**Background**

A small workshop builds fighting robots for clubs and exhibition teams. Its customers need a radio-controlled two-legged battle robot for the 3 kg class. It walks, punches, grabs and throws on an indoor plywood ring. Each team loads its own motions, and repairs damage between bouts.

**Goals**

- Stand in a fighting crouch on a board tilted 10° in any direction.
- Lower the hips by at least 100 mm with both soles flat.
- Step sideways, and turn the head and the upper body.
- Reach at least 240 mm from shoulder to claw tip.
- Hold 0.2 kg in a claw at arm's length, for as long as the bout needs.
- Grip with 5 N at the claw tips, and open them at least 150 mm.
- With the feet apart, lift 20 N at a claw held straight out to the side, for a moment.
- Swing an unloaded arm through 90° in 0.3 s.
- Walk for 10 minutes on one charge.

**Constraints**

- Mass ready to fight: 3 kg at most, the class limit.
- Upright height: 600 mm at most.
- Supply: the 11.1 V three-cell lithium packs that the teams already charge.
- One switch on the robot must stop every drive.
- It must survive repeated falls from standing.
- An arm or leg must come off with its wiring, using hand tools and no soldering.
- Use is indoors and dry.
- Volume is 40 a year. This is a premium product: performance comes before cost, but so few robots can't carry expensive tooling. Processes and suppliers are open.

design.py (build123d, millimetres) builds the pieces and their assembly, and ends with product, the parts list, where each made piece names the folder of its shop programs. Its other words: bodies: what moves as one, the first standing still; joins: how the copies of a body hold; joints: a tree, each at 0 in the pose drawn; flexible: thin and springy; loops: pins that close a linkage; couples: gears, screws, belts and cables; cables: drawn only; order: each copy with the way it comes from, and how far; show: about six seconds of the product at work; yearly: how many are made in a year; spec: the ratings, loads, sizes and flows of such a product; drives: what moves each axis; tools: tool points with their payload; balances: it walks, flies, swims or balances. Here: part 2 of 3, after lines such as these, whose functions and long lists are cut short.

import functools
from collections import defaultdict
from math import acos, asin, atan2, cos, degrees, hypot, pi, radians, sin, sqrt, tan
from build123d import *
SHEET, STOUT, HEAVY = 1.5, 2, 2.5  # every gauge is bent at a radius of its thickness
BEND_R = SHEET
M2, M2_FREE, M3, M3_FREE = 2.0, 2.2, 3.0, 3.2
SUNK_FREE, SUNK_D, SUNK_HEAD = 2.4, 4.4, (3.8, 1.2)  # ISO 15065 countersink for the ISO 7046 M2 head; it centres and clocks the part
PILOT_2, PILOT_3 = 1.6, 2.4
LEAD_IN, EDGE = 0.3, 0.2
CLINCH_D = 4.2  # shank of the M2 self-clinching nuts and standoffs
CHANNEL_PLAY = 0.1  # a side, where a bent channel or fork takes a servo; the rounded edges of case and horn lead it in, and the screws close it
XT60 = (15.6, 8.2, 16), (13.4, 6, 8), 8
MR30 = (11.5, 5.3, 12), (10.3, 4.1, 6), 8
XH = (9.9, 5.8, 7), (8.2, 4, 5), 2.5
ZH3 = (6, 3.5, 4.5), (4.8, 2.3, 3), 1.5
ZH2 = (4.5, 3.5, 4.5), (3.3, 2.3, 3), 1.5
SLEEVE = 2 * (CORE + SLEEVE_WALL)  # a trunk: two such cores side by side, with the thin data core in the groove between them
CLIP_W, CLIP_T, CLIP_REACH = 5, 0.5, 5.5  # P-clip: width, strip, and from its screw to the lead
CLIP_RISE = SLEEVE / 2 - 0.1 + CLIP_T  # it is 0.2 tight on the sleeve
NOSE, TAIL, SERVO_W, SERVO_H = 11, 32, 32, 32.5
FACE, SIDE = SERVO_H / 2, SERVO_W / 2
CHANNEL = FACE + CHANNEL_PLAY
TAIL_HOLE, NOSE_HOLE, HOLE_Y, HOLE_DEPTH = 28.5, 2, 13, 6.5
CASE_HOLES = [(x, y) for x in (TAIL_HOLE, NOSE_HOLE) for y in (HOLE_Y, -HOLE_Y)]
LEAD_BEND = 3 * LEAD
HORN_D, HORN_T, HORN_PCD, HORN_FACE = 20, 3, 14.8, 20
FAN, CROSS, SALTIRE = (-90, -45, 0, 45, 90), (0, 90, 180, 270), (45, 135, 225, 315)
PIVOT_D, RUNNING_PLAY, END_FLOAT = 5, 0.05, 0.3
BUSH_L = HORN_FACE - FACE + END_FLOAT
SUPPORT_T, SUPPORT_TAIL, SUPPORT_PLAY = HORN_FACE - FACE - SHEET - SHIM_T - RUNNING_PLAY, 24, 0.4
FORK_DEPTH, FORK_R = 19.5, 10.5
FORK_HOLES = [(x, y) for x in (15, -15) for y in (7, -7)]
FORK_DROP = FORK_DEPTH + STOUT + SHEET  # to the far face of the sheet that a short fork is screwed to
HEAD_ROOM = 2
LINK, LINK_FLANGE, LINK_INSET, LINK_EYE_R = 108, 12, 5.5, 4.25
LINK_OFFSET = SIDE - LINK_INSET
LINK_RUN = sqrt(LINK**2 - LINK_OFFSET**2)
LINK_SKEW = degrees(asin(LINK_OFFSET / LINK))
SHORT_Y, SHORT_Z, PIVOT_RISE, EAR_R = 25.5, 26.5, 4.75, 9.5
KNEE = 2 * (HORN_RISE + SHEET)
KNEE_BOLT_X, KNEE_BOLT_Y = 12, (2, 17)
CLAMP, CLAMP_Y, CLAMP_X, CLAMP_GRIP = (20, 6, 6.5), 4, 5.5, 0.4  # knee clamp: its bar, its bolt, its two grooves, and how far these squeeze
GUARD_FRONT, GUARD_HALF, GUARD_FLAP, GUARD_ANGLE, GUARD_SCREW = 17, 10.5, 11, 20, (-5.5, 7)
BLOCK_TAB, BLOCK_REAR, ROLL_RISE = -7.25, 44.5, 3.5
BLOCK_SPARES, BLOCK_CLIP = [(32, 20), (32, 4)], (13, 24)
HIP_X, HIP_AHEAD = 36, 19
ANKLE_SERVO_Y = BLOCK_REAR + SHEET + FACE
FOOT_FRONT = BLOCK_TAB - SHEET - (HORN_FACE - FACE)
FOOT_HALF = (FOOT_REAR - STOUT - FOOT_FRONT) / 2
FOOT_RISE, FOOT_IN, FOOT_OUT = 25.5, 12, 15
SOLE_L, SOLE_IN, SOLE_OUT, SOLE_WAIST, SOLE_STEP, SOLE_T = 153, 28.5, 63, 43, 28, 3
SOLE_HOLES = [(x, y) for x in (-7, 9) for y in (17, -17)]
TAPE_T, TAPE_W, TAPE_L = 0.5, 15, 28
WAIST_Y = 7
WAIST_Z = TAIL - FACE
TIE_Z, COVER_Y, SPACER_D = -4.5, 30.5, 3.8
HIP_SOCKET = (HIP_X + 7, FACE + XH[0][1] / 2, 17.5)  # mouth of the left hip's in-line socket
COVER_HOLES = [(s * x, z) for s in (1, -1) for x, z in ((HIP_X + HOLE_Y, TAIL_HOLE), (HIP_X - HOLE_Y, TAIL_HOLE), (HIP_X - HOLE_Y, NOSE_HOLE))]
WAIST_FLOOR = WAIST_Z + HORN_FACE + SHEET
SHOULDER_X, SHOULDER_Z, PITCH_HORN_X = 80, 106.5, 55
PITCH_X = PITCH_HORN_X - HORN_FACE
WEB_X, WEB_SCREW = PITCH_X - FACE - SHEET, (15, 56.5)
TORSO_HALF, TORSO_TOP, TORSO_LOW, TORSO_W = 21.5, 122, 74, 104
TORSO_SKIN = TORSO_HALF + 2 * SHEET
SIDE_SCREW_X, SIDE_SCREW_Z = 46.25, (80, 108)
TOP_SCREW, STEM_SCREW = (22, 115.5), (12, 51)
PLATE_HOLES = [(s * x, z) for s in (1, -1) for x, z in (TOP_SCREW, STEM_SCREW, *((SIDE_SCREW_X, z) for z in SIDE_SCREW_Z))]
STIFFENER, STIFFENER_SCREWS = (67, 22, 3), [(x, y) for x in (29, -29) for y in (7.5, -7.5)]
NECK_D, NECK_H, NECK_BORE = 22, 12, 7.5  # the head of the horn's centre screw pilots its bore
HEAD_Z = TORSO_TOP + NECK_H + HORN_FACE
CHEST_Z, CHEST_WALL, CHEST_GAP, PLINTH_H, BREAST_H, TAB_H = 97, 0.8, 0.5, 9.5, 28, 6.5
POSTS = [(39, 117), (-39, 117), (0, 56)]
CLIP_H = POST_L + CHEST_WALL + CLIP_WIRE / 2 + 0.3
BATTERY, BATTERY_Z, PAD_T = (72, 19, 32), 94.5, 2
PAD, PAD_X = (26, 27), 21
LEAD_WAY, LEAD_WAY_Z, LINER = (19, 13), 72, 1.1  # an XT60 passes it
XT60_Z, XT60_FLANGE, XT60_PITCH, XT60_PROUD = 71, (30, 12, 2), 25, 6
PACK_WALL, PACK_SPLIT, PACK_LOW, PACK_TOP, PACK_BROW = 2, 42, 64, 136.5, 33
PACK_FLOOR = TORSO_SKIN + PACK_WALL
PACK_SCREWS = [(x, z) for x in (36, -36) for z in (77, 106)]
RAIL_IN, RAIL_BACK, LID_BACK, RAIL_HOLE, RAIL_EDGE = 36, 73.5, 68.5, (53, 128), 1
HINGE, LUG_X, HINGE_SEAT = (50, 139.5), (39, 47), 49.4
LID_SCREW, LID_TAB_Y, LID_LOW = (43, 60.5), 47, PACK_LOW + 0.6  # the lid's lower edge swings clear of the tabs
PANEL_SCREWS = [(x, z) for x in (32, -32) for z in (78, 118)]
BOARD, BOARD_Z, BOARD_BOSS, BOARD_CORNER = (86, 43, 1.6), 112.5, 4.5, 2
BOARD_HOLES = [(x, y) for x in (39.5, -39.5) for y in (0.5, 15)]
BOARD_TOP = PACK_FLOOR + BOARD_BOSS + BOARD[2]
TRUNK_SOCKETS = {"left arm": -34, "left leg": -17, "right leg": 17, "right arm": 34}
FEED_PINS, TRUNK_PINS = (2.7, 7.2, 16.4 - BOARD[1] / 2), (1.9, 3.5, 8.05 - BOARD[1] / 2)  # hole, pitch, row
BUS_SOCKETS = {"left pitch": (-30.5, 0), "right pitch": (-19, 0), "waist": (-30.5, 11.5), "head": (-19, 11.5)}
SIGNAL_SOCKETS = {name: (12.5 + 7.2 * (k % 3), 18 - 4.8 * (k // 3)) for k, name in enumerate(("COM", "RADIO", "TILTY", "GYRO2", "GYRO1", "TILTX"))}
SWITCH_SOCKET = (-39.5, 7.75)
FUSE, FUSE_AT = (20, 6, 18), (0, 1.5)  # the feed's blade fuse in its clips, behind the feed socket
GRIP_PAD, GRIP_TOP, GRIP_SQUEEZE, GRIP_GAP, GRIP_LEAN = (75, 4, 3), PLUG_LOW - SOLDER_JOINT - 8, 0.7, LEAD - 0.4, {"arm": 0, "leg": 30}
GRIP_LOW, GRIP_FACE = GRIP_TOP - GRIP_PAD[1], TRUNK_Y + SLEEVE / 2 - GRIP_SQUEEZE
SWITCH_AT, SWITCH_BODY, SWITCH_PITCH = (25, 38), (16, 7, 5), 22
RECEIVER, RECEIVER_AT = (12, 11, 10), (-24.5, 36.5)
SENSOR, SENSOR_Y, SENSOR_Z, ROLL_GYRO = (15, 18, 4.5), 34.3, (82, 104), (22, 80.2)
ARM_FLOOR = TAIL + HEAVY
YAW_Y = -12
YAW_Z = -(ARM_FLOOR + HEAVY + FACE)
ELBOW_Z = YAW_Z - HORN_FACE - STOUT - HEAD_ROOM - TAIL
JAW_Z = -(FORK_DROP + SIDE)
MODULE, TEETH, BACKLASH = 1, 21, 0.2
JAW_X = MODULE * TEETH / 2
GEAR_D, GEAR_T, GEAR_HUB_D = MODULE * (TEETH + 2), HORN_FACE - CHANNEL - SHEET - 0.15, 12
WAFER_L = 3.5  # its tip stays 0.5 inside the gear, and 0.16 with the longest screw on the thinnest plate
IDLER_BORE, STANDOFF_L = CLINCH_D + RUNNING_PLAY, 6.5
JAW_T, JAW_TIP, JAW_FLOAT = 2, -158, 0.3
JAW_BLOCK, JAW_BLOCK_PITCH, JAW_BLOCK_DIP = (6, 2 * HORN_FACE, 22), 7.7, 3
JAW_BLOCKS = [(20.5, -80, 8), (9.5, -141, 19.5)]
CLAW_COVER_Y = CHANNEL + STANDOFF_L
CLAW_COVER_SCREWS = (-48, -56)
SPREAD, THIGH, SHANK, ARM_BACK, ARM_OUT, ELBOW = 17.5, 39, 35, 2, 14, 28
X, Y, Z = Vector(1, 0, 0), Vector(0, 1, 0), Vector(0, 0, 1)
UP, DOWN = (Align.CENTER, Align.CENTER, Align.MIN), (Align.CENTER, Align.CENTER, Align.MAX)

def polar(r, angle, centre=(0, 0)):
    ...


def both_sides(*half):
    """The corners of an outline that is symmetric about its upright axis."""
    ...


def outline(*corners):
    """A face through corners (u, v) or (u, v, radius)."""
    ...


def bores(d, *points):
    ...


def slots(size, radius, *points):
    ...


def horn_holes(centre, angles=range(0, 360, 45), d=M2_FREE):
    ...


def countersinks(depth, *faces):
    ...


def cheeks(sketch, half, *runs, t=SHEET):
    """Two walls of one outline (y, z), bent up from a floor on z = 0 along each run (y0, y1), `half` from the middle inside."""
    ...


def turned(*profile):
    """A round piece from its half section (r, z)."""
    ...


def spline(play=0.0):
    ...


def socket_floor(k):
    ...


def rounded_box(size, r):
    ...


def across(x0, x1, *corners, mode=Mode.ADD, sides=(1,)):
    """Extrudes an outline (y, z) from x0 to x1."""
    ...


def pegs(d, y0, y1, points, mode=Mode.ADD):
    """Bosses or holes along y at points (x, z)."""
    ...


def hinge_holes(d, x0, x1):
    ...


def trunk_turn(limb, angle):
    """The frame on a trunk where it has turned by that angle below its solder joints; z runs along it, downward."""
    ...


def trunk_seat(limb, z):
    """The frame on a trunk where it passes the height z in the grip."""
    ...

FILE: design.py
def make_backpack_base():
    half, cut, w = TORSO_W / 2, Mode.SUBTRACT, PACK_WALL
    bosses = [(x, BOARD_Z + z) for x, z in BOARD_HOLES]
    with BuildPart() as base:
        across(-half, half, (TORSO_SKIN, PACK_LOW), (TORSO_SKIN, 123, 2), (29.5, PACK_TOP, 1.5), (PACK_SPLIT, PACK_TOP), (PACK_SPLIT, PACK_LOW))
        across(-PACK_BROW, PACK_BROW, (TORSO_SKIN, 123), (TORSO_SKIN, 126), (27, PACK_TOP, 1), (32, PACK_TOP), (27, 123))  # raised middle of the front
        across(w - half, half - w, (PACK_FLOOR, PACK_LOW + w), (PACK_FLOOR, 122.6), (30.9, PACK_TOP - w), (PACK_SPLIT, PACK_TOP - w), (PACK_SPLIT, PACK_LOW + w), mode=cut)
        across(*LUG_X, (38, PACK_TOP - w), (38, PACK_TOP), (45, 147, 3), (56, 147, 5.9), (56, 133.5, 5.9), (45, 133.5), (PACK_SPLIT, PACK_TOP - w), sides=(1, -1))
        across(RAIL_IN + w, half - w, (34, PACK_LOW + 1), (37.5, 56.5, 1), (LID_TAB_Y, 56.5), (LID_TAB_Y, PACK_LOW), (PACK_SPLIT, PACK_LOW), (PACK_SPLIT, PACK_LOW + 1), sides=(1, -1))
        hinge_holes(PILOT_3, LUG_X[0], LUG_X[1])
        pegs(PILOT_3, 33, LID_TAB_Y, [(s * LID_SCREW[0], LID_SCREW[1]) for s in (1, -1)], cut)
        for x, z in bosses:  # the upper pair stands on the slope
            pegs(5, PACK_FLOOR + 0.8 * (z > 123), PACK_FLOOR + BOARD_BOSS, [(x, z)])
        pegs(PILOT_2, TORSO_SKIN, PACK_FLOOR + BOARD_BOSS, bosses, cut)
        pegs(M2_FREE + 0.2, TORSO_SKIN, PACK_FLOOR, PACK_SCREWS, cut)
        pegs(5, TORSO_SKIN, PACK_FLOOR, [p for p in PLATE_HOLES if p[1] > PACK_LOW], cut)  # room for the heads of the torso screws
        with BuildSketch(Plane((0, PACK_FLOOR, LEAD_WAY_Z), x_dir=X, z_dir=-Y)) as liner:  # keeps the leads off the edge of the back plate
            RectangleRounded(LEAD_WAY[0] - 0.4, LEAD_WAY[1] - 0.4, 1.4)
        extrude(liner.sketch, w + SHEET + 0.5)
        with Locations((0, TORSO_SKIN, LEAD_WAY_Z)):
            Box(LEAD_WAY[0] - 0.4 - 2 * LINER, 2 * w + 1, LEAD_WAY[1] - 0.4 - 2 * LINER, mode=cut)
        ledge = BOARD_Z - BOARD[1] / 2  # under the edge of the board
        across(10, BOARD[0] / 2, (PACK_FLOOR, ledge), (PACK_FLOOR + BOARD_BOSS, ledge), (PACK_FLOOR + BOARD_BOSS, ledge + 1.5), (PACK_FLOOR, ledge + 1.5), sides=(1, -1))
        # The grip is open toward the lid, so the leads are laid in with their plugs on, and slide freely while the lid is up
        grip, seat = RAIL_IN + w, GRIP_FACE - GRIP_GAP
        across(-grip, grip, (seat - 1, PACK_LOW), (seat - 1, PACK_LOW + w), (PACK_SPLIT, PACK_LOW + w), (PACK_SPLIT, PACK_LOW), mode=cut)
        across(-grip, grip, (PACK_FLOOR, PACK_LOW), (seat - 3 * w, GRIP_LOW), (seat, GRIP_LOW, 0.6), (seat, GRIP_TOP, 0.6), (seat - 3 * w, GRIP_TOP), (PACK_FLOOR, PACK_LOW + w))
        for limb in TRUNK_SOCKETS:
            with Locations(trunk_seat(limb, GRIP_LOW + 1)):  # each seat ends in a bell mouth
                add(turned((0, -7), (SLEEVE / 2, -7), (SLEEVE / 2, 0, 3), (SLEEVE / 2 + 1.2, 4), (0, 4)), mode=cut)
        with Locations((-12, PACK_SPLIT - 5, PACK_TOP)):  # for the head and receiver leads
            Box(9, 10, 3 * w, mode=cut)
        with Locations((*SWITCH_AT, PACK_TOP)):
            Box(10, 5, 3 * w, mode=cut)
            with Locations((SWITCH_PITCH / 2, 0), (-SWITCH_PITCH / 2, 0)):
                Cylinder(M2_FREE / 2 + 0.1, 3 * w, mode=cut)
    return base.part


def make_backpack_lid():
    half, cut, w, front, sides = TORSO_W / 2, Mode.SUBTRACT, PACK_WALL, PACK_SPLIT, (1, -1)
    with BuildPart() as lid:
        across(RAIL_IN, half, (front, LID_LOW), (front, 141), (46, 146, 2), (58, 146, 3), (RAIL_BACK, 129, 6), (RAIL_BACK, 73, 4), (54, 56.5, 2), (LID_TAB_Y, 56.5), (LID_TAB_Y, LID_LOW), sides=sides)
        fillet([e for face in lid.faces().filter_by(Axis.X) for e in face.edges() if e.center().Y > 60 and e.geom_type == GeomType.LINE], RAIL_EDGE)
        across(-RAIL_IN, RAIL_IN, (front, LID_LOW), (front, PACK_TOP), (front + 1, PACK_TOP, 1), (front + 7, 133, 3), (61, 133, 3), (LID_BACK, 125, 2), (LID_BACK, 72, 2), (61, LID_LOW, 3))
        across(RAIL_IN + w, half - w, (front, 68), (front, 131), (68, 131), (RAIL_BACK - w, 127), (RAIL_BACK - w, 74), (64.5, 68), mode=cut, sides=sides)
        across(-RAIL_IN - w, RAIL_IN + w, (front, 68), (front, PACK_TOP - w), (front + 6.5, 131), (60, 131), (LID_BACK - w, 124), (LID_BACK - w, 73), (61.5, 68), mode=cut)
        across(-RAIL_IN + w, RAIL_IN - w, (front, LID_LOW + w), (front, 69), (62, 69), (60, LID_LOW + w), mode=cut)
        across(LUG_X[0] - 0.4, LUG_X[1] + 0.4, (front, 130), (front, 147), (RAIL_BACK, 147), (RAIL_BACK, 135), (56.6, 135), (56.6, 130), mode=cut, sides=sides)  # the lug shows between two ears
        with Locations(*(Plane((s * half, *RAIL_HOLE), z_dir=X * s) for s in sides)):
            Cylinder(M2_FREE / 2, 2 * w + 1, mode=cut)
        across(RAIL_IN + w, half - w, (LID_TAB_Y + w, 56), (LID_TAB_Y + w, 66), (70, 66), (70, 56), mode=cut, sides=sides)  # screw pockets
        pad = GRIP_FACE + GRIP_PAD[2]  # the tongue that carries the grip pad
        across(-GRIP_PAD[0] / 2, GRIP_PAD[0] / 2, (pad, GRIP_LOW), (front, GRIP_LOW), (front + 3 * w, LID_LOW), (front + 3 * w, LID_LOW + w), (front, GRIP_TOP), (pad, GRIP_TOP))
        with Locations((0, LID_BACK, 98)):  # window under the panel
            Box(52, 3 * w, 40, mode=cut)
        pegs(5.5, LID_BACK - 6, LID_BACK, PANEL_SCREWS)
        pegs(PILOT_2, LID_BACK - 6, LID_BACK, PANEL_SCREWS, cut)
        pegs(M3_FREE + 0.2, LID_TAB_Y, LID_TAB_Y + w, [(s * LID_SCREW[0], LID_SCREW[1]) for s in sides], cut)
        hinge_holes(M3_FREE + 0.2, RAIL_IN, half)
        hinge_holes(6.2, HINGE_SEAT, half)
    return lid.part


def make_grip_pad():
    with BuildPart() as pad:
        with BuildSketch():
            RectangleRounded(*GRIP_PAD[:2], 1)
        extrude(amount=GRIP_PAD[2])
    return pad.part


def make_backpack_panel():
    """x across, y upward, z rearward, from its middle."""
    with BuildPart() as panel:
        with BuildSketch():
            RectangleRounded(2 * RAIL_IN - 0.8, 50, 2)
            bores(M2_FREE + 0.2, *((x, z - 98) for x, z in PANEL_SCREWS))
        extrude(amount=1.6)
        with BuildSketch(Plane.XY.offset(1.6)):
            RectangleRounded(52, 45, 4)
        with BuildSketch(Plane.XY.offset(3.4)):
            RectangleRounded(48, 41, 2.5)
        loft()
        with BuildSketch():
            RectangleRounded(47, 40, 2)
        extrude(amount=1.6, mode=Mode.SUBTRACT)
    return panel.part


def make_control_board():
    with BuildPart() as board:
        with BuildSketch():
            RectangleRounded(*BOARD[:2], BOARD_CORNER)
            bores(M2_FREE, *BOARD_HOLES)
            bores(FEED_PINS[0], *((s * FEED_PINS[1] / 2, FEED_PINS[2]) for s in (1, -1)))
            bores(TRUNK_PINS[0], *((x + k * TRUNK_PINS[1], TRUNK_PINS[2]) for x in TRUNK_SOCKETS.values() for k in (1, 0, -1)))
        extrude(amount=BOARD[2])
    return board.part


def make_main_switch():
    """Its mounting face is z = 0, the knob above."""
    with BuildPart() as switch:
        Box(*SWITCH_BODY, align=DOWN)
        with BuildSketch():
            SlotCenterToCenter(SWITCH_PITCH, 6)
            bores(M2, (SWITCH_PITCH / 2, 0), (-SWITCH_PITCH / 2, 0))
        extrude(amount=-2)
        with Locations((2, 0, 0)):
            Box(5, 4, PACK_WALL + 2.5, align=UP)
    return switch.part


def make_feed_fuse():
    """A blade fuse in its board clips, which stand on z = 0."""
    wide, thick, high = FUSE
    with BuildPart() as fuse:
        Box(wide, thick, 7, align=UP)
        Box(wide - 1, thick - 1, high, align=UP)
    return fuse.part


def make_receiver():
    return rounded_box(RECEIVER, 0.6)


def make_sensor():
    with BuildPart() as sensor:
        with BuildSketch():
            RectangleRounded(*SENSOR[:2], 1.5)
        extrude(amount=SENSOR[2])
    return sensor.part


# ---- Arms and claws

def servo_bracket(half, run, hole_z, corner, t, floor_holes, spare=()):
    """A shallow channel whose flanges take the tail screws of a servo."""
    with BuildPart() as bracket:
        with BuildSketch() as floor:
            Rectangle(2 * (half - t), 2 * run)
            floor_holes()
        extrude(floor.sketch, -t)
        with BuildSketch(mode=Mode.PRIVATE) as cheek:
            add(outline(*both_sides((run, t), (run, hole_z + 3.5, corner))))
            bores(M2_FREE, *((s * y, hole_z) for s in (1, -1) for y in (HOLE_Y, *spare)))
        cheeks(cheek.sketch, half, (-run, run), t=t)
    return bracket.part


def make_arm_bracket():
    return servo_bracket(SERVO_H + CHANNEL_PLAY, SIDE + 1, ARM_FLOOR - TAIL_HOLE, 4, HEAVY, lambda: bores(M2_FREE, *((YAW_Y + x, y) for x, y in CASE_HOLES)))


def make_elbow_bracket():
    return servo_bracket(CHANNEL, SIDE, HEAD_ROOM + TAIL - TAIL_HOLE, 1.5, STOUT, lambda: horn_holes((0, 0)), [3.5])


def make_wrist_bracket():
    """Upside down: x through the claw, y across it. The driven jaw's axis is at y = JAW_X."""
    run, axis, gap, low = TAIL - JAW_X, SIDE, GEAR_HUB_D + 1, -CLAW_COVER_SCREWS[1] - FORK_DROP + 6
    with BuildPart() as bracket:
        with BuildSketch() as floor:
            Rectangle(2 * (CHANNEL - BEND_R), 2 * run)
        extrude(floor.sketch, -SHEET)
        with BuildSketch(mode=Mode.PRIVATE) as cheek:
            add(outline(*both_sides((run, BEND_R), (run, SERVO_W + 0.5, 2), (7, SERVO_W + 0.5), (6, low, 5))))
            slots((2 * run, gap), gap / 2 - 0.1, (JAW_X + run - gap / 2, axis))
            bores(M2_FREE, *((JAW_X - TAIL_HOLE, axis + y) for y in (HOLE_Y, -HOLE_Y)))
            bores(CLINCH_D, (-JAW_X, axis), *((0, -z - FORK_DROP) for z in CLAW_COVER_SCREWS))
        cheeks(cheek.sketch, CHANNEL, (-run, run))
        noses = [Plane((s * (CHANNEL + SHEET), JAW_X - NOSE_HOLE, axis + HOLE_Y), z_dir=X * s) for s in (1, -1)]
        countersinks(2 * SHEET, *noses, *(Plane((y, x, 0)) for x, y in FORK_HOLES))
    return bracket.part


def gear(bore, hub=0):
    """An involute wheel with a tooth on +x and the horn's ring of threads; the jaw plate lies against z = 0."""
    pitch, base = JAW_X, JAW_X * cos(radians(20))
    root, tip = pitch - 1.25 * MODULE, GEAR_D / 2

    def half_tooth(r):
        pressure = acos(min(base / r, 1))
        return degrees((pi * MODULE - BACKLASH) / (4 * pitch) + tan(radians(20)) - radians(20) - tan(pressure) + pressure)

    with BuildPart() as wheel:
        with BuildSketch(mode=Mode.PRIVATE) as tooth:
            with BuildLine():
                for s in (1, -1):
                    ThreePointArc(*(polar(r, s * half_tooth(r)) for r in (base, pitch + 0.15, tip)))
                ThreePointArc(*(polar(tip, s * half_tooth(tip)) for s in (1, 0, -1)))
                Polyline(*(polar(r, s * half_tooth(base)) for r, s in ((base, 1), (root - 1, 1), (root - 1, -1), (base, -1))))
            make_face()
        with BuildSketch():
            Circle(root)
            with PolarLocations(0, TEETH):
                add(tooth.sketch)
            bores(M2, *(polar(HORN_PCD / 2, a) for a in SALTIRE))
        extrude(amount=GEAR_T)
        if hub:
            Cylinder(hub / 2, HORN_T, align=UP)
        with BuildSketch():
            add(bore)
        extrude(amount=HORN_T, mode=Mode.SUBTRACT)
    return wheel.part


def make_drive_gear():
    return gear(outline(*spline()), GEAR_HUB_D)


def make_free_gear():
    return gear(Face(Wire.make_circle(PIVOT_D / 2)))


def make_idler_gear():
    return gear(Face(Wire.make_circle(IDLER_BORE / 2)))


def block_screws(x, z, lean):
    return [(x + k * JAW_BLOCK_PITCH * sin(radians(lean)), z + k * JAW_BLOCK_PITCH * cos(radians(lean))) for k in (1, 0, -1)]


def make_jaw_plate():
    """About its pivot: x outward, y toward the elbow."""
    serration = [(7.2 - 0.95 * k - (1.1 if k % 2 else 0), -132 - 3 * k) for k in range(6)]
    edge = [(13, -29), (22, -34.5, 4), (24, -44, 2), (28.5, -49, 3), (18, -134, 20), (9.5, JAW_TIP, 3.5), (0.2, JAW_TIP, 1.5), (0.2, -150), *serration[::-1], (7.2, -59, 2), (8, -46)]
    with BuildPart() as jaw:
        with BuildSketch():
            add(outline(*((x - JAW_X, z - JAW_Z, *r) for x, z, *r in edge)))
            Circle(JAW_X - JAW_FLOAT)
            horn_holes((0, 0), SALTIRE)
            bores(M2_FREE, *((x - JAW_X, z - JAW_Z) for block in JAW_BLOCKS for x, z in block_screws(*block)))
        extrude(amount=JAW_T / 2, both=True)
    return jaw.part


def make_claw_cover():
    """x across, y upward from the elbow axis."""
    with BuildPart() as cover:
        with BuildSketch():
            add(outline(*both_sides((5, -61, 8), (24, -48.5, 3), (24, -32, 4), (14, -23, 4))))
            bores(M2_FREE, *((0, z) for z in CLAW_COVER_SCREWS))
        extrude(amount=JAW_T)
    return cover.part


def make_jaw_block():
    """A chevron between the two plates of a jaw: x through the claw, y along the jaw."""
    thick, span, long = JAW_BLOCK
    with BuildPart() as block:
        with BuildSketch():
            add(outline(*both_sides((0, -long / 2 - JAW_BLOCK_DIP, 4), (12, -long / 2, 4), (span / 2, -long / 2), (span / 2, long / 2), (12, long / 2, 4), (0, long / 2 - JAW_BLOCK_DIP, 4))))
        extrude(amount=thick / 2, both=True)
        with Locations(*(Plane((s * span / 2, k * JAW_BLOCK_PITCH, 0), z_dir=X * s) for s in (1, -1) for k in (1, 0, -1))):
            Cylinder(M2 / 2, HOLE_DEPTH, align=DOWN, mode=Mode.SUBTRACT)
    return block.part


# ---- Screws and nuts: the head bears on z = 0

def screw(d, length, *head, point=(0.38, 0.12)):
    with BuildPart() as piece:
        add(turned((0, -length), (point[0] * d, -length), (d / 2, point[1] * d - length), *head, (0, head[-1][1])))
        with Locations((0, 0, head[-1][1])):
            for turn in (0, 90):
                Box(d, 0.25 * d, 0.6 * d, rotation=(0, 0, turn), mode=Mode.SUBTRACT)
    return piece.part


def make_pan_screw(d, length):
    return screw(d, length, (d / 2, 0), (d, 0), (d, 0.36 * d), (0.6 * d, 0.8 * d))


def make_button_screw():
    with BuildPart() as piece:
        add(turned((0, -6), (1.15, -6), (M3 / 2, -5.64), (M3 / 2, 0), (2.85, 0), (2.85, 0.25), (2.3, 1.05), (1.3, 1.65), (0, 1.65)))
        with BuildSketch(Plane.XY.offset(1.65)):
            RegularPolygon(1, 6, major_radius=False)
        extrude(amount=-1.1, mode=Mode.SUBTRACT)
    return piece.part


def make_tapping_screw(d, length):
    return screw(d, length, (d / 2, 0), (0.95 * d, 0), (0.95 * d, 0.45 * d), (0.63 * d, 0.83 * d), point=(0.1, 0.8))


def make_sunk_screw(length):
    d, height = SUNK_HEAD
    return screw(M2, length, (M2 / 2, -height), (d / 2, (d - M2) / 2 - height), (d / 2, 0))


def make_wafer_screw():
    return screw(M2, WAFER_L, (M2 / 2, 0), (2, 0), (2, 0.3), (1.7, 0.5))


def make_low_screw(length):
    return screw(M3, length, (M3 / 2, 0), (3.7, 0), (3.7, 0.6), (2.4, 1.3))


def make_lock_nut(d, flats, height, collar):
    """collar: the diameter and top of a nylon insert."""
    with BuildPart() as piece:
        with BuildSketch():
            RegularPolygon(flats / 2, 6, major_radius=False)
        extrude(amount=height)
        add(turned((0, 0), (0.46 * flats, 0), (0.6 * flats, 0.09 * flats), (0.6 * flats, height - 0.06 * flats), (flats / 2, height), (0, height)), mode=Mode.INTERSECT)
        add(turned((0, height), (collar[0] / 2, height), (0.42 * collar[0], collar[1]), (0, collar[1])))
        Hole(d / 2)
    return piece.part


def make_clinch_nut():
    return turned((M2 / 2, -1.4), (CLINCH_D / 2, -1.4), (CLINCH_D / 2, 0), (3.15, 0), (3.15, 1.5), (M2 / 2, 1.5))


def make_standoff():
    return turned((M2 / 2, 0), (CLINCH_D / 2, 0), (CLINCH_D / 2, STANDOFF_L - EDGE), (CLINCH_D / 2 - EDGE, STANDOFF_L), (M2 / 2, STANDOFF_L))


# ---- Putting it together: each function places its copies and returns its steps

places, bodies, joins = defaultdict(list), defaultdict(list), []
joints, loops, couples, drives, tools, cables = [], [], [], [], [], []
STALL, HEAD_STALL, SPEED, HEAD_SPEED = 4.1, 1.3, 350, 375  # N m at stall, of which a third can be held; degrees a second
STALL_AMPS, HEAD_STALL_AMPS, VOLTS = 3, 1.2, 11.1  # torque times speed, and a third more for losses
ON_FORK = {"piece": "Screw M2x5", "grip": STOUT}
LINK_RANGE = (-10, 80)  # at -12 the cross arm of a link meets the flange of its partner


def frame(origin, x, z):
    return Plane(origin, x_dir=x, z_dir=z).location


def point(place, *p):
    return [round(v, 3) for v in (place * Pos(*p)).position]


def way(place, direction=Z):
    return [round(v, 8) for v in (place * Pos(direction)).position - place.position]


def put(piece, place, body):
    places[piece].append(place)
    bodies[body].append(name := f"{piece}-{len(places[piece])}")
    return name


def step(copies, place=None, direction=Z, travel=30):
    return [{"put": copies, **({"from": way(place, direction), "travel": travel} if place else {})}]


def fit(piece, place, body, direction=Z, travel=30):
    return step([put(piece, place, body)], place, direction, travel)


def group(name, steps, place, direction, travel):
    return [{"group": name, "steps": steps}, *step(["@" + name], place, direction, travel)]


def screws(piece, face, points, body, travel=10):
    """Copies at points of a face; with a negative travel they come from behind it."""
    return step([put(piece, face * Pos(*p), body) for p in points], face, Z if travel > 0 else -Z, abs(travel))


def clinched(sheet, face, points, body, piece="Clinch nut", travel=3):
    """Self-clinching parts."""
    steps = screws(piece, face, points, body, travel)
    joins.extend([copy, sheet, "press"] for copy in steps[0]["put"])
    return steps


def faces(place, height, sides=(1, -1)):
    """Frames on the two sides of a place, each with z outward."""
    return [place * Rot(90 - 90 * s, 0, 0) * Pos(0, 0, height) for s in sides]


def seats(case, toward):
    """The faces of a case's horn and hub, with x toward their bracket."""
    return faces(frame(case.position, way(*toward), way(case)), HORN_FACE)


def case_screws(case, body, holes=CASE_HOLES[:2], sides=(1, -1), piece="Screw M2x6", grip=SHEET + CHANNEL_PLAY):
    return [s for side, face in zip(sides, faces(case, FACE + grip, sides)) for s in screws(piece, face, [(x, side * y) for x, y in holes], body)]


def horn_screws(seat, body, angles=FAN, piece="Screw M2x4", grip=SHEET):
    return screws(piece, seat * Pos(0, 0, grip), [polar(HORN_PCD / 2, a) for a in angles], body, 10 + grip)


def free_hub(seat, body, angles=FAN, **how):
    """A hub is screwed to the inside of its cheek first; its bush or axle goes in through the eye once the joint is together."""
    return fit("Free hub", seat, body, -Z, 8) + horn_screws(seat, body, angles, **how)


def supported_horn(servo):
    """The shim is picked once the horn is screwed down, from the step between its face and the support."""
    sheet = servo.case * Pos(0, 0, FACE + SHEET)
    return fit("Horn support", sheet, servo.fixed, travel=8) + servo.horn() + servo.centre() + fit("Support shim", sheet * Pos(0, 0, SUPPORT_T), servo.fixed, travel=8)


def lead_clip(key, place, body, piece="Screw M2x4"):
    """A P-clip and its screw; the frame in the middle of its loop is kept for the lead."""
    frames[key] = place * Pos(CLIP_REACH, 0, CLIP_RISE)
    return fit("Lead clip", place, body, travel=8) + fit(piece, place * Pos(0, 0, 2 * CLIP_T), body, travel=10)


def hub_pivot(seat, body, piece="Hub screw"):
    return fit("Hub bush", seat * Pos(0, 0, FACE - HORN_FACE), body, travel=8) + fit(piece, seat * Pos(0, 0, END_FLOAT), body, travel=15)


class Servo:
    """A servo whose case is on the body `fixed` and whose horn is on `moving`; `toward` is a frame and the way in it in which the horn's bracket lies.
    Its lead is in the socket nearer the tail (1) or the nose (-1); the other socket stays free."""

    def __init__(self, case, toward, fixed, moving, kind="Servo", socket=1):
        self.case, self.fixed, self.moving = case, fixed, moving
        self.seat, self.back = seats(case, toward)
        self.parts = [put(kind + " case", case, fixed), put(kind + " output", self.seat * Pos(0, 0, -HORN_FACE), moving)]
        self.floor = case * socket_floor(socket).location
        self.plug = put("Bus plug", self.floor, fixed)
        plugged(self.plug, self.parts[0])

    def plug_in(self):
        return step([self.plug], self.case, Y, 12)

    def wired(self):
        return step(self.parts) + self.plug_in()

    def mount(self, place, direction, travel=20):
        """It goes in with its lead plugged in."""
        return group(self.parts[0].replace("-", " ") + " with lead", self.wired(), place, direction, travel)

    def mount_bare(self, place, direction, travel=20):
        """Its socket stays within reach, and is plugged later."""
        return step(self.parts, place, direction, travel)

    def horn(self):
        return fit("Horn", self.seat, self.moving, travel=8)

    def centre(self):
        return fit("Centre screw", self.seat, self.moving, travel=12)

    def hub(self, **how):
        return free_hub(self.back, self.moving, **how)

    def close(self, **how):
        """Screws a fork, which has its hub on, to the horn and the back of the case."""
        return self.centre() + horn_screws(self.seat, self.moving, **how) + hub_pivot(self.back, self.fixed)

    def lead(self, heading, *route):
        """The way of its lead: along the route, in the case's frame, and down into the plug. It comes from the tail (heading 0), the back (90) or the nose (180)."""
        turn = [(*polar(LEAD_BEND * (1 - cos(radians(a))), heading), XH[2] + LEAD_BEND * sin(radians(a))) for a in (90, 60, 30, 0)]
        return via(self.fixed, self.case, *route) + via(self.fixed, self.floor, *turn)


def plugged(plug, socket):
    joins.append([plug, socket, "press"])  # it is held by the friction of its contacts and pulls out by hand


def via(body, place, *route):
    return [[body, point(place, *p)] for p in route]


def cable(d, *runs, finish="black rubber"):
    cables.append({"d": d, "finish": finish, "through": [p for run in runs for p in run]})


def hinge(name, on, moves, place, axis, **more):
    joints.append({"name": name, "type": "hinge", "on": on, "moves": moves, "at": point(place, 0, 0, 0), "axis": way(place, axis), **more})


def driven(name, on, moves, place, axis, limits, stance, *servos, stall=STALL, speed=SPEED, **more):
    """A servo axis; `after` names the arms that are raised first where they hang in its way."""
    hinge(name, on, moves, place, axis, range=[v - stance for v in limits], **more)
    # A shoulder roll has two servos; the first is named, and the torques are those of both
    drives.append({"joint": name, "by": servos[0].parts, "rated": round(len(servos) * stall / 3, 2), "peak": len(servos) * stall, "speed": speed})


LEG_LENGTH = FORK_DROP + 2 * PIVOT_RISE - ROLL_RISE + KNEE + LINK * (cos(radians(THIGH)) + cos(radians(SHANK)))
ANKLE_Z = TAPE_T + SOLE_T + STOUT + FOOT_RISE
PELVIS = Pos(0, 0, ANKLE_Z + LEG_LENGTH * cos(radians(SPREAD)))
FORWARD, REARWARD = frame((0, 0, 0), X, -Y), frame((0, 0, 0), -X, Y)
INNER_FACES = [PELVIS * facing * Pos(0, 0, -TORSO_HALF) for facing in (FORWARD, REARWARD)]  # of the rear and the front flanges of the torso

WEB_HOLES = [(s * WEB_SCREW[0], WEB_SCREW[1]) for s in (1, -1)]
servos, frames = {}, {}


def web_faces(x):
    """Frames on the left and right of the waist, with y upward and z outward."""
    return [PELVIS * frame((s * x, 0, 0), Y * s, X * s) for s in (1, -1)]


def leg_link(name, at, lean, down, block, other, driver):
    """A link with its case at `at`; it leans by `lean` and runs up or down from there. Returns its steps up to the pivot bushes,
    those that close its case end and its plain end, and those that put its hubs on the block beforehand."""
    along, inward = -Z if down else Z, Y if driver else -Y
    case, toward = at * Rot(lean, 0, 0) * frame((0, 0, 0), along, along.cross(inward)) * Rot(0, 0, LINK_SKEW), (at, -along)
    steps = step([put("Leg link", case * frame((0, SHEET - SIDE, 0), Z, Y), name)])
    if driver:
        servo = servos[name] = Servo(case, toward, name, block)
        steps += servo.mount_bare(case, -X, 40) + case_screws(case, name) + servo.horn()
        hubs, close = servo.hub(), servo.close()
    else:
        steps += fit("Dummy case", case, name, -X, 40)
        dummy = steps[-1]["put"][0]
        steps += case_screws(case, name, piece="Tapping screw")
        hubs, close = [], fit("Hub axle", case, name, travel=45)
        joins.append([close[0]["put"][0], dummy, "press"])
        for seat in seats(case, toward):
            hubs += free_hub(seat, block)
            close += fit("Centre screw", seat * Pos(0, 0, END_FLOAT), name, travel=12)
    pins = []
    for face in faces(case * Pos(LINK_RUN, -LINK_OFFSET, 0), FACE - END_FLOAT):
        steps += fit("Plated pivot bush" if driver else "Pivot bush", face, other, -Z, 8)
        pins += fit("Pivot screw", face * Pos(0, 0, BUSH_L + SHEET), other)
    frames[name] = case
    return steps, close, pins, hubs


def leg(side, s):
    hip, knee, ankle, foot = (f"{side} {n}" for n in ("hip", "knee", "ankle", "foot"))
    roll = PELVIS * Pos(s * HIP_X, 0, 0) * Rot(0, -s * SPREAD, 0)
    top = roll * Pos(0, -HIP_AHEAD, -FORK_DROP - PIVOT_RISE)
    upper = top * Pos(0, *polar(LINK, 270 - THIGH))
    lower = upper * Pos(0, 0, -KNEE)
    bottom = lower * Pos(0, *polar(LINK, 270 + SHANK))
    block = bottom * Pos(0, 0, -PIVOT_RISE)
    axle = block * Pos(0, 0, ROLL_RISE)
    level = axle * Rot(0, s * SPREAD, 0)
    frames.update({hip: top, knee: upper, ankle: bottom})

    # Foot and ankle
    floor = level * Pos(0, FOOT_FRONT + FOOT_HALF, -FOOT_RISE) * Rot(0, 0, 90 - 90 * s)
    sole = floor * Pos(0, 0, -STOUT - SOLE_T)
    steps = step([plate := put("Sole", sole, foot)]) + fit("Foot bracket", floor * Rot(0, 0, -90), foot)
    steps += screws("Sunk screw M2x8", sole * Rot(180, 0, 0), [(x, -y) for x, y in SOLE_HOLES], foot) + screws("Lock nut M2", floor, SOLE_HOLES, foot, 6)
    for piece, at in (("Waist tape", Pos(SOLE_WAIST, 0)), *(("Edge tape", Pos(-SOLE_IN, k * (SOLE_STEP + TAPE_L / 2)) * Rot(0, 0, 180)) for k in (1, -1))):
        steps += fit(piece, sole * at, foot, X, 20)
        joins.append([steps[-1]["put"][0], plate, "glue"])
    servo = servos[ankle] = Servo(axle * frame((0, ANKLE_SERVO_Y, 0), Z, -Y), (level, -Z), ankle, foot)
    rear, front = (SALTIRE, CROSS) if s > 0 else (CROSS, SALTIRE)
    hub = level * frame((0, FOOT_FRONT, 0), Z, -Y)
    steps += fit("Horn", servo.seat, foot, -Z, 8) + horn_screws(servo.seat, foot, rear, **ON_FORK) + servo.mount_bare(axle, Y, 12) + servo.centre() + free_hub(hub, foot, front, **ON_FORK)

    # Shank, knee and thigh
    names = [f"{side} {n} link" for n in ("front shank", "rear shank", "front thigh", "rear thigh")]
    front_shank = leg_link(names[0], lower, SHANK, True, knee, ankle, True)
    rear_shank = leg_link(names[1], bottom * Pos(0, SHORT_Y, SHORT_Z), SHANK, False, ankle, knee, False)
    front_thigh = leg_link(names[2], upper, -THIGH, False, knee, hip, True)
    rear_thigh = leg_link(names[3], top * Pos(0, SHORT_Y, -SHORT_Z), -THIGH, True, hip, knee, False)
    joint = step([put("Leg block", block, ankle)]) + rear_shank[3]
    steps += group(ankle, joint, block, Z, 50) + case_screws(servo.case, ankle, CASE_HOLES, (1,), grip=SHEET) + hub_pivot(hub, ankle, "Centre screw")
    steps += group(names[0], front_shank[0], lower * Rot(SHANK, 0, 0), Z, 40) + front_shank[2]
    # The ready-made loom comes in here, with all five plugs free, and is laid upward as the leg grows: it passes no closed opening.
    # Each plug goes in, and each clip is screwed shut, before the rear link covers it.
    steps += servo.plug_in() + lead_clip(f"{ankle} clip", block * Pos(-BLOCK_CLIP[0], BLOCK_CLIP[1]), ankle) + servos[names[0]].plug_in()
    steps += group(names[1], rear_shank[0], bottom, Z, 60) + rear_shank[1]
    middle = upper * Pos(0, 0, -KNEE / 2)
    halves = [middle * Rot(0, turn, 0) * Pos(0, 0, SHEET) for turn in (0, 180)]
    joint = step([put("Knee half", halves[0], knee)]) + fit("Knee half", halves[1], knee)
    for half in halves:
        joint += screws("Sunk screw M2x4", half, [(KNEE_BOLT_X, y) for y in KNEE_BOLT_Y], knee)
    joint += fit("Knee clamp", halves[0], knee, travel=10) + fit("Knee clamp", halves[1], knee, travel=10)
    joint += screws("Screw M2x20", halves[0], [(0, CLAMP_Y, CLAMP[2])], knee, 25) + screws("Lock nut M2", halves[1], [(0, CLAMP_Y, CLAMP[2])], knee, 6)
    frames.update({f"{names[2]} floor": halves[0], f"{names[0]} floor": halves[1]})
    joint += fit("Knee guard", middle * frame((0, -GUARD_FRONT, 0), -X, Y), knee, -Z, 25)
    for k in (1, -1):
        joint += screws("Screw M2x4", middle * frame((k * (HORN_FACE + SHEET), GUARD_SCREW[0], 0), Z, X * k), [(z * GUARD_SCREW[1], 0) for z in (1, -1)], knee)
    steps += group(knee, joint + front_shank[3] + front_thigh[3], upper, Z, 60) + front_shank[1] + rear_shank[2]
    steps += group(names[2], front_thigh[0], upper, Z, 60) + front_thigh[1] + servos[names[2]].plug_in() + group(names[3], rear_thigh[0], upper * Rot(-THIGH, 0, 0), Z, 40) + rear_thigh[2]

    # Hip
    cap = top * Pos(0, 0, PIVOT_RISE) * Rot(0, 180, 0)
    joint = step([put("Leg block", cap, hip)]) + fit("Short fork", roll * Pos(0, 0, -FORK_DEPTH) * Rot(0, 0, 90), hip)
    joint += screws("Sunk screw M2x4", cap, [(y, HIP_AHEAD + x) for x, y in FORK_HOLES], hip)
    joint += lead_clip(f"{hip} clip", cap * Pos(-s * BLOCK_CLIP[0], BLOCK_CLIP[1]) * Rot(0, 0, 90 - 90 * s), hip) + rear_thigh[3] + servos[hip].hub(**ON_FORK)
    steps += group(hip, joint, top, Z, 60) + front_thigh[2] + rear_thigh[1]

    driven(f"{side} hip roll", "pelvis", hip, roll, Y * -s, (-10, 80), SPREAD, servos[hip], after={f"{side} shoulder pitch": 90})
    hinge(f"{side} thigh pivot", hip, names[2], top, -X)
    driven(f"{side} thigh", names[2], knee, upper, X, LINK_RANGE, THIGH, servos[names[2]])
    hinge(f"{side} rear thigh pivot", hip, names[3], top * Pos(0, SHORT_Y, -SHORT_Z), -X)
    loops.append({"between": [names[3], knee], "at": point(upper, 0, SHORT_Y, -SHORT_Z), "axis": way(upper, X)})
    driven(f"{side} shank", knee, names[0], lower, X, LINK_RANGE, SHANK, servos[names[0]])
    hinge(f"{side} shank pivot", names[0], ankle, bottom, -X)
    hinge(f"{side} rear shank pivot", knee, names[1], lower * Pos(0, SHORT_Y, SHORT_Z), X)
    loops.append({"between": [names[1], ankle], "at": point(bottom, 0, SHORT_Y, SHORT_Z), "axis": way(bottom, X)})
    # Each range holds on its own; in a deep squat the shank link meets the foot bracket before the ankle has rolled all the way.
    driven(f"{side} ankle roll", ankle, foot, axle, Y * s, (-45, 45), SPREAD, servos[ankle])
    steps = group(f"{side} leg", steps, roll, -Z, 50) + servos[hip].close(**ON_FORK)
    if s < 0:
        return steps + servos[hip].plug_in()
    steps += fit("Bus plug", frames["hip socket"], "pelvis", travel=12)
    plugged(steps[-1]["put"][0], "Lead socket-1")
    return steps


def pelvis():
    steps = step([put("Pelvis top", PELVIS * frame((0, 0, TAIL), -Y, -Z), "pelvis")])
    waist = servos["waist"] = Servo(PELVIS * frame((0, WAIST_Y, WAIST_Z), -Y, Z), (PELVIS, X), "pelvis", "torso", socket=-1)
    steps += waist.mount(PELVIS, -Z) + case_screws(waist.case, "pelvis", CASE_HOLES, (1,), grip=SHEET)
    hips = []
    for side, s in (("left", 1), ("right", -1)):
        hips.append(servo := Servo(PELVIS * frame((s * HIP_X, 0, 0), Z, -Y), (Rot(0, -s * SPREAD, 0), -Z), "pelvis", f"{side} hip"))
        servos[f"{side} hip"] = servo
        steps += (servo.mount if s > 0 else servo.mount_bare)(PELVIS, -Z) + case_screws(servo.case, "pelvis", sides=(1,))
    # The sockets of the waist and left hip servos face each other, so each keeps a lead of its own, which is only drawn when that servo is changed.
    # The waist's unplugs at the board. The hip's is a short tail to a socket that is taped on the back of its case, at the open end of the pelvis cover.
    frames["hip socket"] = PELVIS * frame(HIP_SOCKET, Z, X)
    steps += fit("Lead socket", frames["hip socket"], "pelvis", -Y, 10)
    joins.append(["Lead socket-1", hips[0].parts[0], "glue"])
    steps += fit("Pelvis tie", PELVIS * frame((0, 0, TIE_Z), Y, Z), "pelvis", -Z, 20)
    for servo, s in zip(hips, (1, -1)):
        steps += case_screws(servo.case, "pelvis", [(NOSE_HOLE, s * HOLE_Y)], (1,)) + servo.horn()
    box = step([bracket := put("Waist bracket", PELVIS * Pos(0, 0, WAIST_FLOOR), "torso")])
    for face in INNER_FACES:
        box += clinched(bracket, face, [(s * STEM_SCREW[0], STEM_SCREW[1]) for s in (1, -1)], "torso")
    for face in web_faces(WEB_X - CHANNEL_PLAY - SHEET):
        box += clinched(bracket, face * Rot(0, 180, 0), WEB_HOLES, "torso")
    steps += supported_horn(waist) + group("waist bracket", box, PELVIS, Z, 30) + horn_screws(waist.seat, "torso", SALTIRE)
    driven("waist", "pelvis", "torso", waist.case, Z, (-90, 90), 0, waist, after={f"{side} shoulder pitch": 90 for side in ("left", "right")})
    return steps


def pelvis_cover():
    """The spacers are threaded on the cover's screws, and all go on together."""
    rear = PELVIS * REARWARD
    steps = step([put("Pelvis cover", PELVIS * FORWARD * Pos(0, 0, -COVER_Y), "pelvis")]) + screws("Screw M2x20", rear * Pos(0, 0, COVER_Y + SHEET), COVER_HOLES, "pelvis", 25)
    return group("pelvis cover", steps + screws("Cover spacer", rear * Pos(0, 0, CHANNEL + SHEET), COVER_HOLES, "pelvis", -20), rear, Z, 30)


def torso():
    front, rear = PELVIS * FORWARD * Pos(0, 0, TORSO_SKIN), PELVIS * REARWARD * Pos(0, 0, TORSO_SKIN)
    steps = step([put("Torso plate", front * Pos(0, 0, -SHEET), "torso")])
    steps += screws("Shell post", front, POSTS, "torso", 20) + screws("Screw M2x6", front * Pos(0, 0, -SHEET) * Rot(0, 180, 0), POSTS, "torso")
    for side, s, web in zip(("left", "right"), (1, -1), web_faces(WEB_X)):
        axis = PELVIS * Pos(s * PITCH_X, 0, SHOULDER_Z)
        servo = servos[f"{side} pitch"] = Servo(axis * frame((0, 0, 0), -Z, X * s), (Rot(ARM_BACK, 0, 0), -Z), "torso", f"{side} shoulder")
        wall = step([plate := put("Torso side", axis * frame((s * FACE, 0, 0), Y * -s, X * -s), "torso")])
        for face, k in zip(INNER_FACES, (s, -s)):
            wall += clinched(plate, face, [(k * SIDE_SCREW_X, z) for z in SIDE_SCREW_Z], "torso")
        wall += servo.mount(axis, X * -s) + case_screws(servo.case, "torso", CASE_HOLES, (1,), grip=SHEET)
        wall += fit("Waist web", web, "torso", -Z, 10) + case_screws(servo.case, "torso", sides=(-1,), grip=SHEET) + supported_horn(servo)
        floor = servo.seat * Pos(0, 0, HEAVY) * Rot(0, 0, 90)
        yoke = step([put("Shoulder fork", floor, servo.moving)]) + fit("Fork stiffener", floor, servo.moving)
        yoke += screws("Sunk screw M2x5", floor * Pos(0, 0, -HEAVY) * Rot(180, 0, 0), STIFFENER_SCREWS, servo.moving)
        wall += group(servo.moving, yoke, floor, Z, 20) + horn_screws(servo.seat, servo.moving, SALTIRE, "Screw M2x8", HEAVY + STIFFENER[2])
        steps += group(f"{side} torso side", wall, axis, X * s, 50)
        driven(f"{side} shoulder pitch", "torso", servo.moving, axis, -X, (-135, 135), -ARM_BACK, servo)
    head = servos["head"] = Servo(PELVIS * frame((0, 0, HEAD_Z), -Y, -Z), (PELVIS, X), "head", "torso", "Head servo", -1)
    deck = step([plate := put("Torso top", PELVIS * frame((0, 0, TORSO_TOP - SHEET), -Y, -Z), "torso")])
    for face in INNER_FACES:
        deck += clinched(plate, face, [(s * TOP_SCREW[0], TOP_SCREW[1]) for s in (1, -1)], "torso")
    top = head.wired() + head.horn() + head.centre() + fit("Neck", head.seat, "torso") + group("torso top", deck, head.seat, Z, 30)
    steps += group("head", top + horn_screws(head.seat, "torso", CROSS, "Screw M2x16", NECK_H + SHEET), PELVIS, Z, 30)
    upper, stem = [p for p in PLATE_HOLES if p[1] > TORSO_LOW], [p for p in PLATE_HOLES if p[1] < TORSO_LOW]
    back = step([plate := put("Torso plate", rear * Pos(0, 0, -SHEET), "torso")]) + clinched(plate, INNER_FACES[0] * Pos(0, 0, -SHEET), PACK_SCREWS, "torso")
    steps += screws("Screw M2x4", front, upper, "torso") + group("back plate", back, rear, Z, 30) + screws("Screw M2x4", rear, upper, "torso")
    driven("head", "torso", "head", head.case, -Z, (-90, 90), 0, head, stall=HEAD_STALL, speed=HEAD_SPEED)
    steps = group("torso", steps, PELVIS, Z, 40) + screws("Screw M2x4", front, stem, "torso") + screws("Screw M2x4", rear, stem, "torso")
    return steps + [s for face in web_faces(WEB_X + SHEET) for s in screws("Screw M2x5", face, WEB_HOLES, "torso")]


def claw(side, wrist, hub):
    forearm, jaw, idler = (f"{side} {n}" for n in ("forearm", "drive jaw", "idler jaw"))
    floor, flip = wrist * frame((0, 0, -FORK_DROP), Y, -Z), Rot(180, 0, 0)
    sides, posts = [(wrist * FORWARD, 1), (wrist * REARWARD, -1)], [(0, z) for z in CLAW_COVER_SCREWS]
    steps = step([bracket := put("Wrist bracket", floor, forearm)])
    for face, s in sides:
        steps += clinched(bracket, face * Pos(0, 0, CHANNEL), [(-s * JAW_X, JAW_Z), *posts], forearm, "Standoff", -8)
    steps += fit("Short fork", wrist * Pos(0, 0, -FORK_DEPTH), forearm) + screws("Sunk screw M2x4", floor, [(y, x) for x, y in FORK_HOLES], forearm) + hub
    servo = servos[jaw] = Servo(wrist * frame((JAW_X, 0, JAW_Z), -X, -Y), (wrist, X), forearm, jaw)
    steps += servo.mount(wrist, X, 50) + case_screws(servo.case, forearm) + case_screws(servo.case, forearm, [(NOSE_HOLE, HOLE_Y)], piece="Sunk screw M2x6")
    pairs = [(jaw, servo.seat, "Drive gear"), (idler, servo.seat * Pos(-2 * JAW_X, 0), "Idler gear"), (jaw, servo.back, "Free gear"), (idler, servo.back * Pos(-2 * JAW_X, 0), "Idler gear")]
    gears = [put(piece, seat * flip, body) for body, seat, piece in pairs]
    for wheel, (_, seat, _) in zip(gears, pairs):
        steps += step([wheel], seat, Z, 8)
    steps += servo.centre() + hub_pivot(servo.back, forearm)
    for face, s in sides:
        for body, k in ((jaw, s), (idler, -s)):
            seat = face * Pos(k * JAW_X, JAW_Z, HORN_FACE)
            plate = put("Jaw plate", seat * Pos(0, 0, JAW_T / 2) * Rot(0, 90 - 90 * k, 0), body)
            steps += step([plate], face, Z, 10) + horn_screws(seat, body, SALTIRE, "Wafer screw", JAW_T)
            if s > 0:
                steps += step([put("Jaw block", wrist * Pos(k * x, 0, z) * Rot(0, k * lean, 0) * frame((0, 0, 0), Y, X), body) for x, z, lean in JAW_BLOCKS], wrist, Y, 45)
            elif body == jaw:
                tools.append({"on": plate, "at": point(wrist, 0, 0, JAW_TIP + 10), "payload_kg": 0.2})
            steps += screws("Screw M2x6", face * Pos(0, 0, HORN_FACE + JAW_T), [(k * x, z) for block in JAW_BLOCKS for x, z in block_screws(*block)], body)
        steps += fit("Claw cover", face * Pos(0, 0, CLAW_COVER_Y), forearm, travel=10) + screws("Screw M2x6", face * Pos(0, 0, CLAW_COVER_Y + JAW_T), posts, forearm)
    driven(f"{side} claw", forearm, jaw, servo.case, Z, (0, 90), 0, servo, after={f"{side} shoulder pitch": 90})
    hinge(f"{side} idler", forearm, idler, wrist * Pos(-JAW_X, 0, JAW_Z), Y, range=[0, 90])
    couples.append({"follows": f"{side} idler", "drive": f"{side} claw", "ratio": 1, "between": gears[1::-1]})
    return group(forearm, steps, wrist, -Z, 40)


def arm(side, s):
    shoulder, upper, elbow, forearm = (f"{side} {n}" for n in ("shoulder", "upper arm", "elbow", "forearm"))
    roll = PELVIS * Pos(s * SHOULDER_X, 0, SHOULDER_Z) * Rot(ARM_BACK, 0, 0) * Rot(0, -s * ARM_OUT, 0)
    pivot = roll * Pos(0, YAW_Y, ELBOW_Z)
    frames.update({upper: roll, elbow: pivot, forearm: pivot * Rot(-ELBOW, 0, 0)})
    yaw = servos[f"{side} yaw"] = Servo(roll * frame((0, YAW_Y, YAW_Z), Y, -Z), (roll, X), upper, elbow)
    steps = step([put("Arm bracket", roll * frame((0, 0, -ARM_FLOOR), Y, Z), upper)]) + yaw.mount(roll, -Z) + case_screws(yaw.case, upper, CASE_HOLES, (-1,), "Screw M2x8", HEAVY)
    pair = servos[f"{side} roll"] = [Servo(roll * frame((0, k * FACE, 0), -Z, Y * k), (PELVIS, X * -s), upper, shoulder) for k in (-1, 1)]
    flange = {"piece": "Screw M2x8", "grip": HEAVY + CHANNEL_PLAY}
    for servo, holes in zip(pair, (CASE_HOLES[:2], [(TAIL_HOLE, -s * HOLE_Y)])):
        steps += servo.mount(roll, Z) + case_screws(servo.case, upper, holes, (1,), **flange) + servo.horn()
    steps += lead_clip(f"{upper} clip", roll * frame((-s * HOLE_Y, SERVO_H + flange["grip"], -TAIL_HOLE), X * -s, Y), upper, flange["piece"])
    steps += yaw.horn() + yaw.centre() + fit("Elbow bracket", pivot * frame((0, 0, TAIL + HEAD_ROOM), X, -Z), elbow) + horn_screws(yaw.seat, elbow, SALTIRE, **ON_FORK)
    bender = servos[elbow] = Servo(pivot * frame((0, 0, 0), Z, -X), (frames[forearm], -Z), elbow, forearm)
    grip = STOUT + CHANNEL_PLAY
    steps += bender.mount(pivot, -Z) + case_screws(bender.case, elbow, sides=(-s,), grip=grip) + case_screws(bender.case, elbow, CASE_HOLES[:1], (s,), grip=grip)
    # The clip is on the front screw of the inner flange, so the trunk has the width of the flange to bend in
    steps += lead_clip(f"{elbow} clip", pivot * frame((-s * (FACE + grip), -HOLE_Y, TAIL_HOLE), Z, X * -s), elbow, "Screw M2x8") + bender.horn()
    driven(f"{side} shoulder roll", shoulder, upper, roll, Y * -s, (-10, 170), ARM_OUT, *pair, after={f"{side} shoulder pitch": 90})
    driven(f"{side} arm yaw", upper, elbow, yaw.case, Z * s, (-120, 120), 0, yaw, after={f"{side} shoulder pitch": 90})
    driven(f"{side} elbow", elbow, forearm, pivot, -X, (-100, 100), ELBOW, bender)
    steps += claw(side, frames[forearm] * Rot(0, 0, 90 - 90 * s), bender.hub(**ON_FORK)) + bender.close(**ON_FORK)
    return group(f"{side} arm", steps, PELVIS, X * s, 50) + [s for servo in pair for s in servo.centre() + horn_screws(servo.seat, shoulder, FAN, "Screw M2x5", HEAVY + CHANNEL_PLAY)]


def control_board():
    """The sockets are soldered on, the board goes in, and the leads are plugged in; the frame at the back of each plug is kept for its lead."""
    top, edge = PELVIS * REARWARD * Pos(0, BOARD_Z, BOARD_TOP), -BOARD[1] / 2
    steps, leads = step([board := put("Control board", top * Pos(0, 0, -BOARD[2]), "torso")]), []
    sockets = [("feed", "Feed", top * frame((0, edge, XT60[0][1] / 2), X, -Y), 1, XT60[2])]
    sockets += [(name, "Trunk", top * frame((x, edge, MR30[0][1] / 2), -X, Y), -1, MR30[0][2]) for name, x in TRUNK_SOCKETS.items()]
    for kind, connector, spots in (("Bus", XH, BUS_SOCKETS), ("Signal", ZH3, SIGNAL_SOCKETS), ("Switch", ZH2, {"switch": SWITCH_SOCKET})):
        sockets += [(name, kind, top * Pos(*at, connector[0][2]), 1, connector[2]) for name, at in spots.items()]
    for name, kind, mate, out, length in sockets:
        steps += step([socket := put(f"{kind} socket", mate, "torso")], top, Z, 10)
        joins.append([socket, board, "solder"])
        if name != "COM":
            leads += fit(f"{kind} plug", mate, "torso", Z * out, 9)
            plugged(leads[-1]["put"][0], socket)
            frames[f"{name} plug"] = mate * Pos(0, 0, out * length)
    steps += fit("Feed fuse", top * Pos(*FUSE_AT), "torso", travel=10)
    joins.append(["Feed fuse-1", board, "solder"])
    under_switch = {"put": ["@board"], "path": [[0, 0.5, 0], [0, 0, -5.5], [0, 30, 0]]}
    return [{"group": "board", "steps": steps}, under_switch] + screws("Tapping screw", top, BOARD_HOLES, "torso") + leads


def backpack():
    rear = PELVIS * REARWARD
    steps = step([base := put("Backpack base", PELVIS, "torso")])
    switch = PELVIS * Pos(*SWITCH_AT, PACK_TOP - PACK_WALL)
    steps += [{"put": [put("Main switch", switch, "torso")], "path": [[0, 0, -5], [0, 25, 0]]}] + screws("Screw M2x4", switch * Pos(0, 0, PACK_WALL), [(k * SWITCH_PITCH / 2, 0) for k in (1, -1)], "torso")
    wall, sensors = TORSO_W / 2 - PACK_WALL, []
    # One gyro senses roll and one pitch; the accelerometer stands fore and aft, to tell face-up from face-down.
    for piece, z in zip(("Gyro", "Accelerometer"), SENSOR_Z):
        sensors += [{"put": [put(piece, PELVIS * frame((-wall, SENSOR_Y, z), Y, X), "torso")], "path": [[1, 0, 0], [0, 20, 0]]}]
    sensors += fit("Gyro", rear * Pos(*ROLL_GYRO, PACK_FLOOR) * Rot(0, 0, 90), "torso", travel=20) + fit("Receiver", PELVIS * Pos(*RECEIVER_AT, PACK_TOP + RECEIVER[2] / 2), "torso", travel=10)
    joins.extend([s["put"][0], base, "glue"] for s in sensors)
    steps = group("backpack", steps + sensors, rear, Z, 30) + screws("Screw M2x5", rear * Pos(0, 0, PACK_FLOOR), PACK_SCREWS, "torso")
    # The feed is one ready-made lead: its plug goes through both torso plates from the front, and its socket follows.
    mate = frames["battery socket"] = PELVIS * FORWARD * Pos(0, XT60_Z, TORSO_SKIN + XT60_PROUD)
    steps += fit("Battery socket", mate, "torso") + screws("Screw M2x4", mate * Pos(0, 0, XT60_FLANGE[2] - XT60_PROUD), [(k * XT60_PITCH / 2, 0) for k in (1, -1)], "torso")
    steps += control_board()
    lid = step([put("Backpack lid", PELVIS, "torso")]) + fit("Grip pad", rear * Pos(0, (GRIP_LOW + GRIP_TOP) / 2, GRIP_FACE), "torso", -Z, 10)
    joins.append(["Grip pad-1", "Backpack lid-1", "glue"])
    steps += group("lid", lid, PELVIS, Y, 30) + screws("Low tapping screw", rear * Pos(0, LID_SCREW[1], LID_TAB_Y + PACK_WALL), [(k * LID_SCREW[0], 0) for k in (1, -1)], "torso", 16)
    for s in (1, -1):
        steps += fit("Hinge screw", PELVIS * frame((s * HINGE_SEAT, *HINGE), Z, X * s), "torso", travel=16)
    panel = rear * Pos(0, 98, LID_BACK)
    return steps + fit("Backpack panel", panel, "torso") + screws("Tapping screw", rear * Pos(0, 0, LID_BACK + 1.6), PANEL_SCREWS, "torso")


def chest():
    front = PELVIS * FORWARD * Pos(0, 0, TORSO_SKIN)
    cell = PELVIS * Pos(0, -TORSO_SKIN - PAD_T - BATTERY[1] / 2, BATTERY_Z)
    steps = screws("Battery pad", front, [(s * PAD_X, BATTERY_Z) for s in (1, -1)], "torso") + fit("Battery", cell, "torso", -Y) + [{"put": [put("Battery strap", cell, "torso")], "in_place": "tied"}]
    joins.extend([*([pad, "Torso plate-1", "glue"] for pad in steps[0]["put"]), ["Battery strap-1", "Battery-1", "tie"], ["Battery strap-1", "Torso plate-1", "tie"]])
    steps += fit("Battery plug", frames["battery socket"], "torso", travel=20)  # it faces forward, with room for a finger on each side
    plugged("Battery plug-1", "Battery socket-1")
    steps += fit("Chest shell", front * Pos(0, CHEST_Z, CHEST_GAP), "torso", travel=45)
    for k, ((x, z), turn) in enumerate(zip(POSTS, (0, 180, 0)), 1):
        steps += fit("Body clip", front * Pos(x, z, CLIP_H) * Rot(0, turn, 0), "torso", X, 12)
        joins.append([f"Body clip-{k}", f"Shell post-{k}", "clamp"])
    return steps


order = pelvis() + leg("left", 1) + leg("right", -1) + pelvis_cover() + torso() + arm("left", 1) + arm("right", -1) + backpack() + chest()

# Supply: battery 11.1 V, 1100 mAh, 71 A, cut off by its own protection at 80 A -> XT60 behind the chest shell -> feed of 4 mm2 PTFE wire
#   -> XT60 J1 on the control board -> blade fuse F10 of 40 A. The main switch (J16) works Q1 and Q2, which cut every drive. The frame carries no current.
# Servo rail 11.1 V on the board's planes: 4 A walking, 21 A with every servo at its rated torque, and 64 A with all 22 stalled,
#   which the battery's sag holds under 60 A until F10 opens, at a lasting 54 A. 5 V rail, under 0.2 A, from U3 behind its own fuse F9, a diode and a reservoir.
# Each servo holds its own motor driver and potentiometer, has no brake, and takes 3 A at stall (the head 1.2 A). None passes current on to another:
#   each has a 3 A plug of its own on a flat lead of 3 x 0.35 mm2, spliced to a sleeved trunk of 2 x 1.5 mm2 and a data core, or run to the board.
#   J2 and J5, 15 A, blade fuses F1 and F4 of 10 A: left and right arm trunk, to the shoulder roll pair, arm yaw, elbow and claw; 15 A stalled
#   J3 and J4, 15 A, blade fuses F2 and F3 of 15 A: left and right leg trunk, to hip roll, thigh, shank and ankle; 12 A stalled
#   J6 to J9, 3 A, resettable fuses F5 to F8 of 3 A: left and right shoulder pitch, waist and head
# On the 5 V rail, on smaller sockets: J11 receiver, J12 and J15 accelerometer, J13 roll gyro, J14 pitch gyro; J10 is the computer port.
# A trunk is 5 across. The backpack lid grips it 12 below its plug, and a clip or clamp holds it on each side of every stretch that flexes,
#   so no pull reaches a plug, and each splice lies at a fixing. Each limb's loom is ready-made and is laid in from the side.
# Length between fixings: shoulder 176, arm yaw 146, waist and hip 168, thigh 183, shank 183. With these a trunk keeps R15 at the ends of the joints' ranges,
#   and the free loop at the arm yaw keeps R18, over 3.5 diameters, through all of its 240 degrees.
#   The flat leads from the knee clamps are 86 long, for a way of 35 to 80; the hip leads 73 and 75, for a way of 66 at most.


def on_torso(*route):
    return via("torso", PELVIS, *route)


def on_pelvis(*route):
    return via("pelvis", PELVIS, *route)


def on_link(body, *route):
    return via(body, frames[body], *route)


def board_plug(name):
    return via("torso", frames[f"{name} plug"], (0, 0, 0))


def clip(body, name, ahead):
    """The two ends of a clip; the lead runs along its y, or against it."""
    return via(body, frames[f"{name} clip"], (0, -ahead * CLIP_W / 2, 0), (0, ahead * CLIP_W / 2, 0))


def out_of_pack(limb):
    """A trunk from its plug, past its solder joints and through the grip."""
    turns = [trunk_turn(limb, angle) for angle in sorted({0, GRIP_LEAN[limb.split()[1]]})]
    return board_plug(limb) + [p for place in (*turns, trunk_seat(limb, GRIP_LOW + 1)) for p in via("torso", PELVIS * place, (0, 0, 0))]
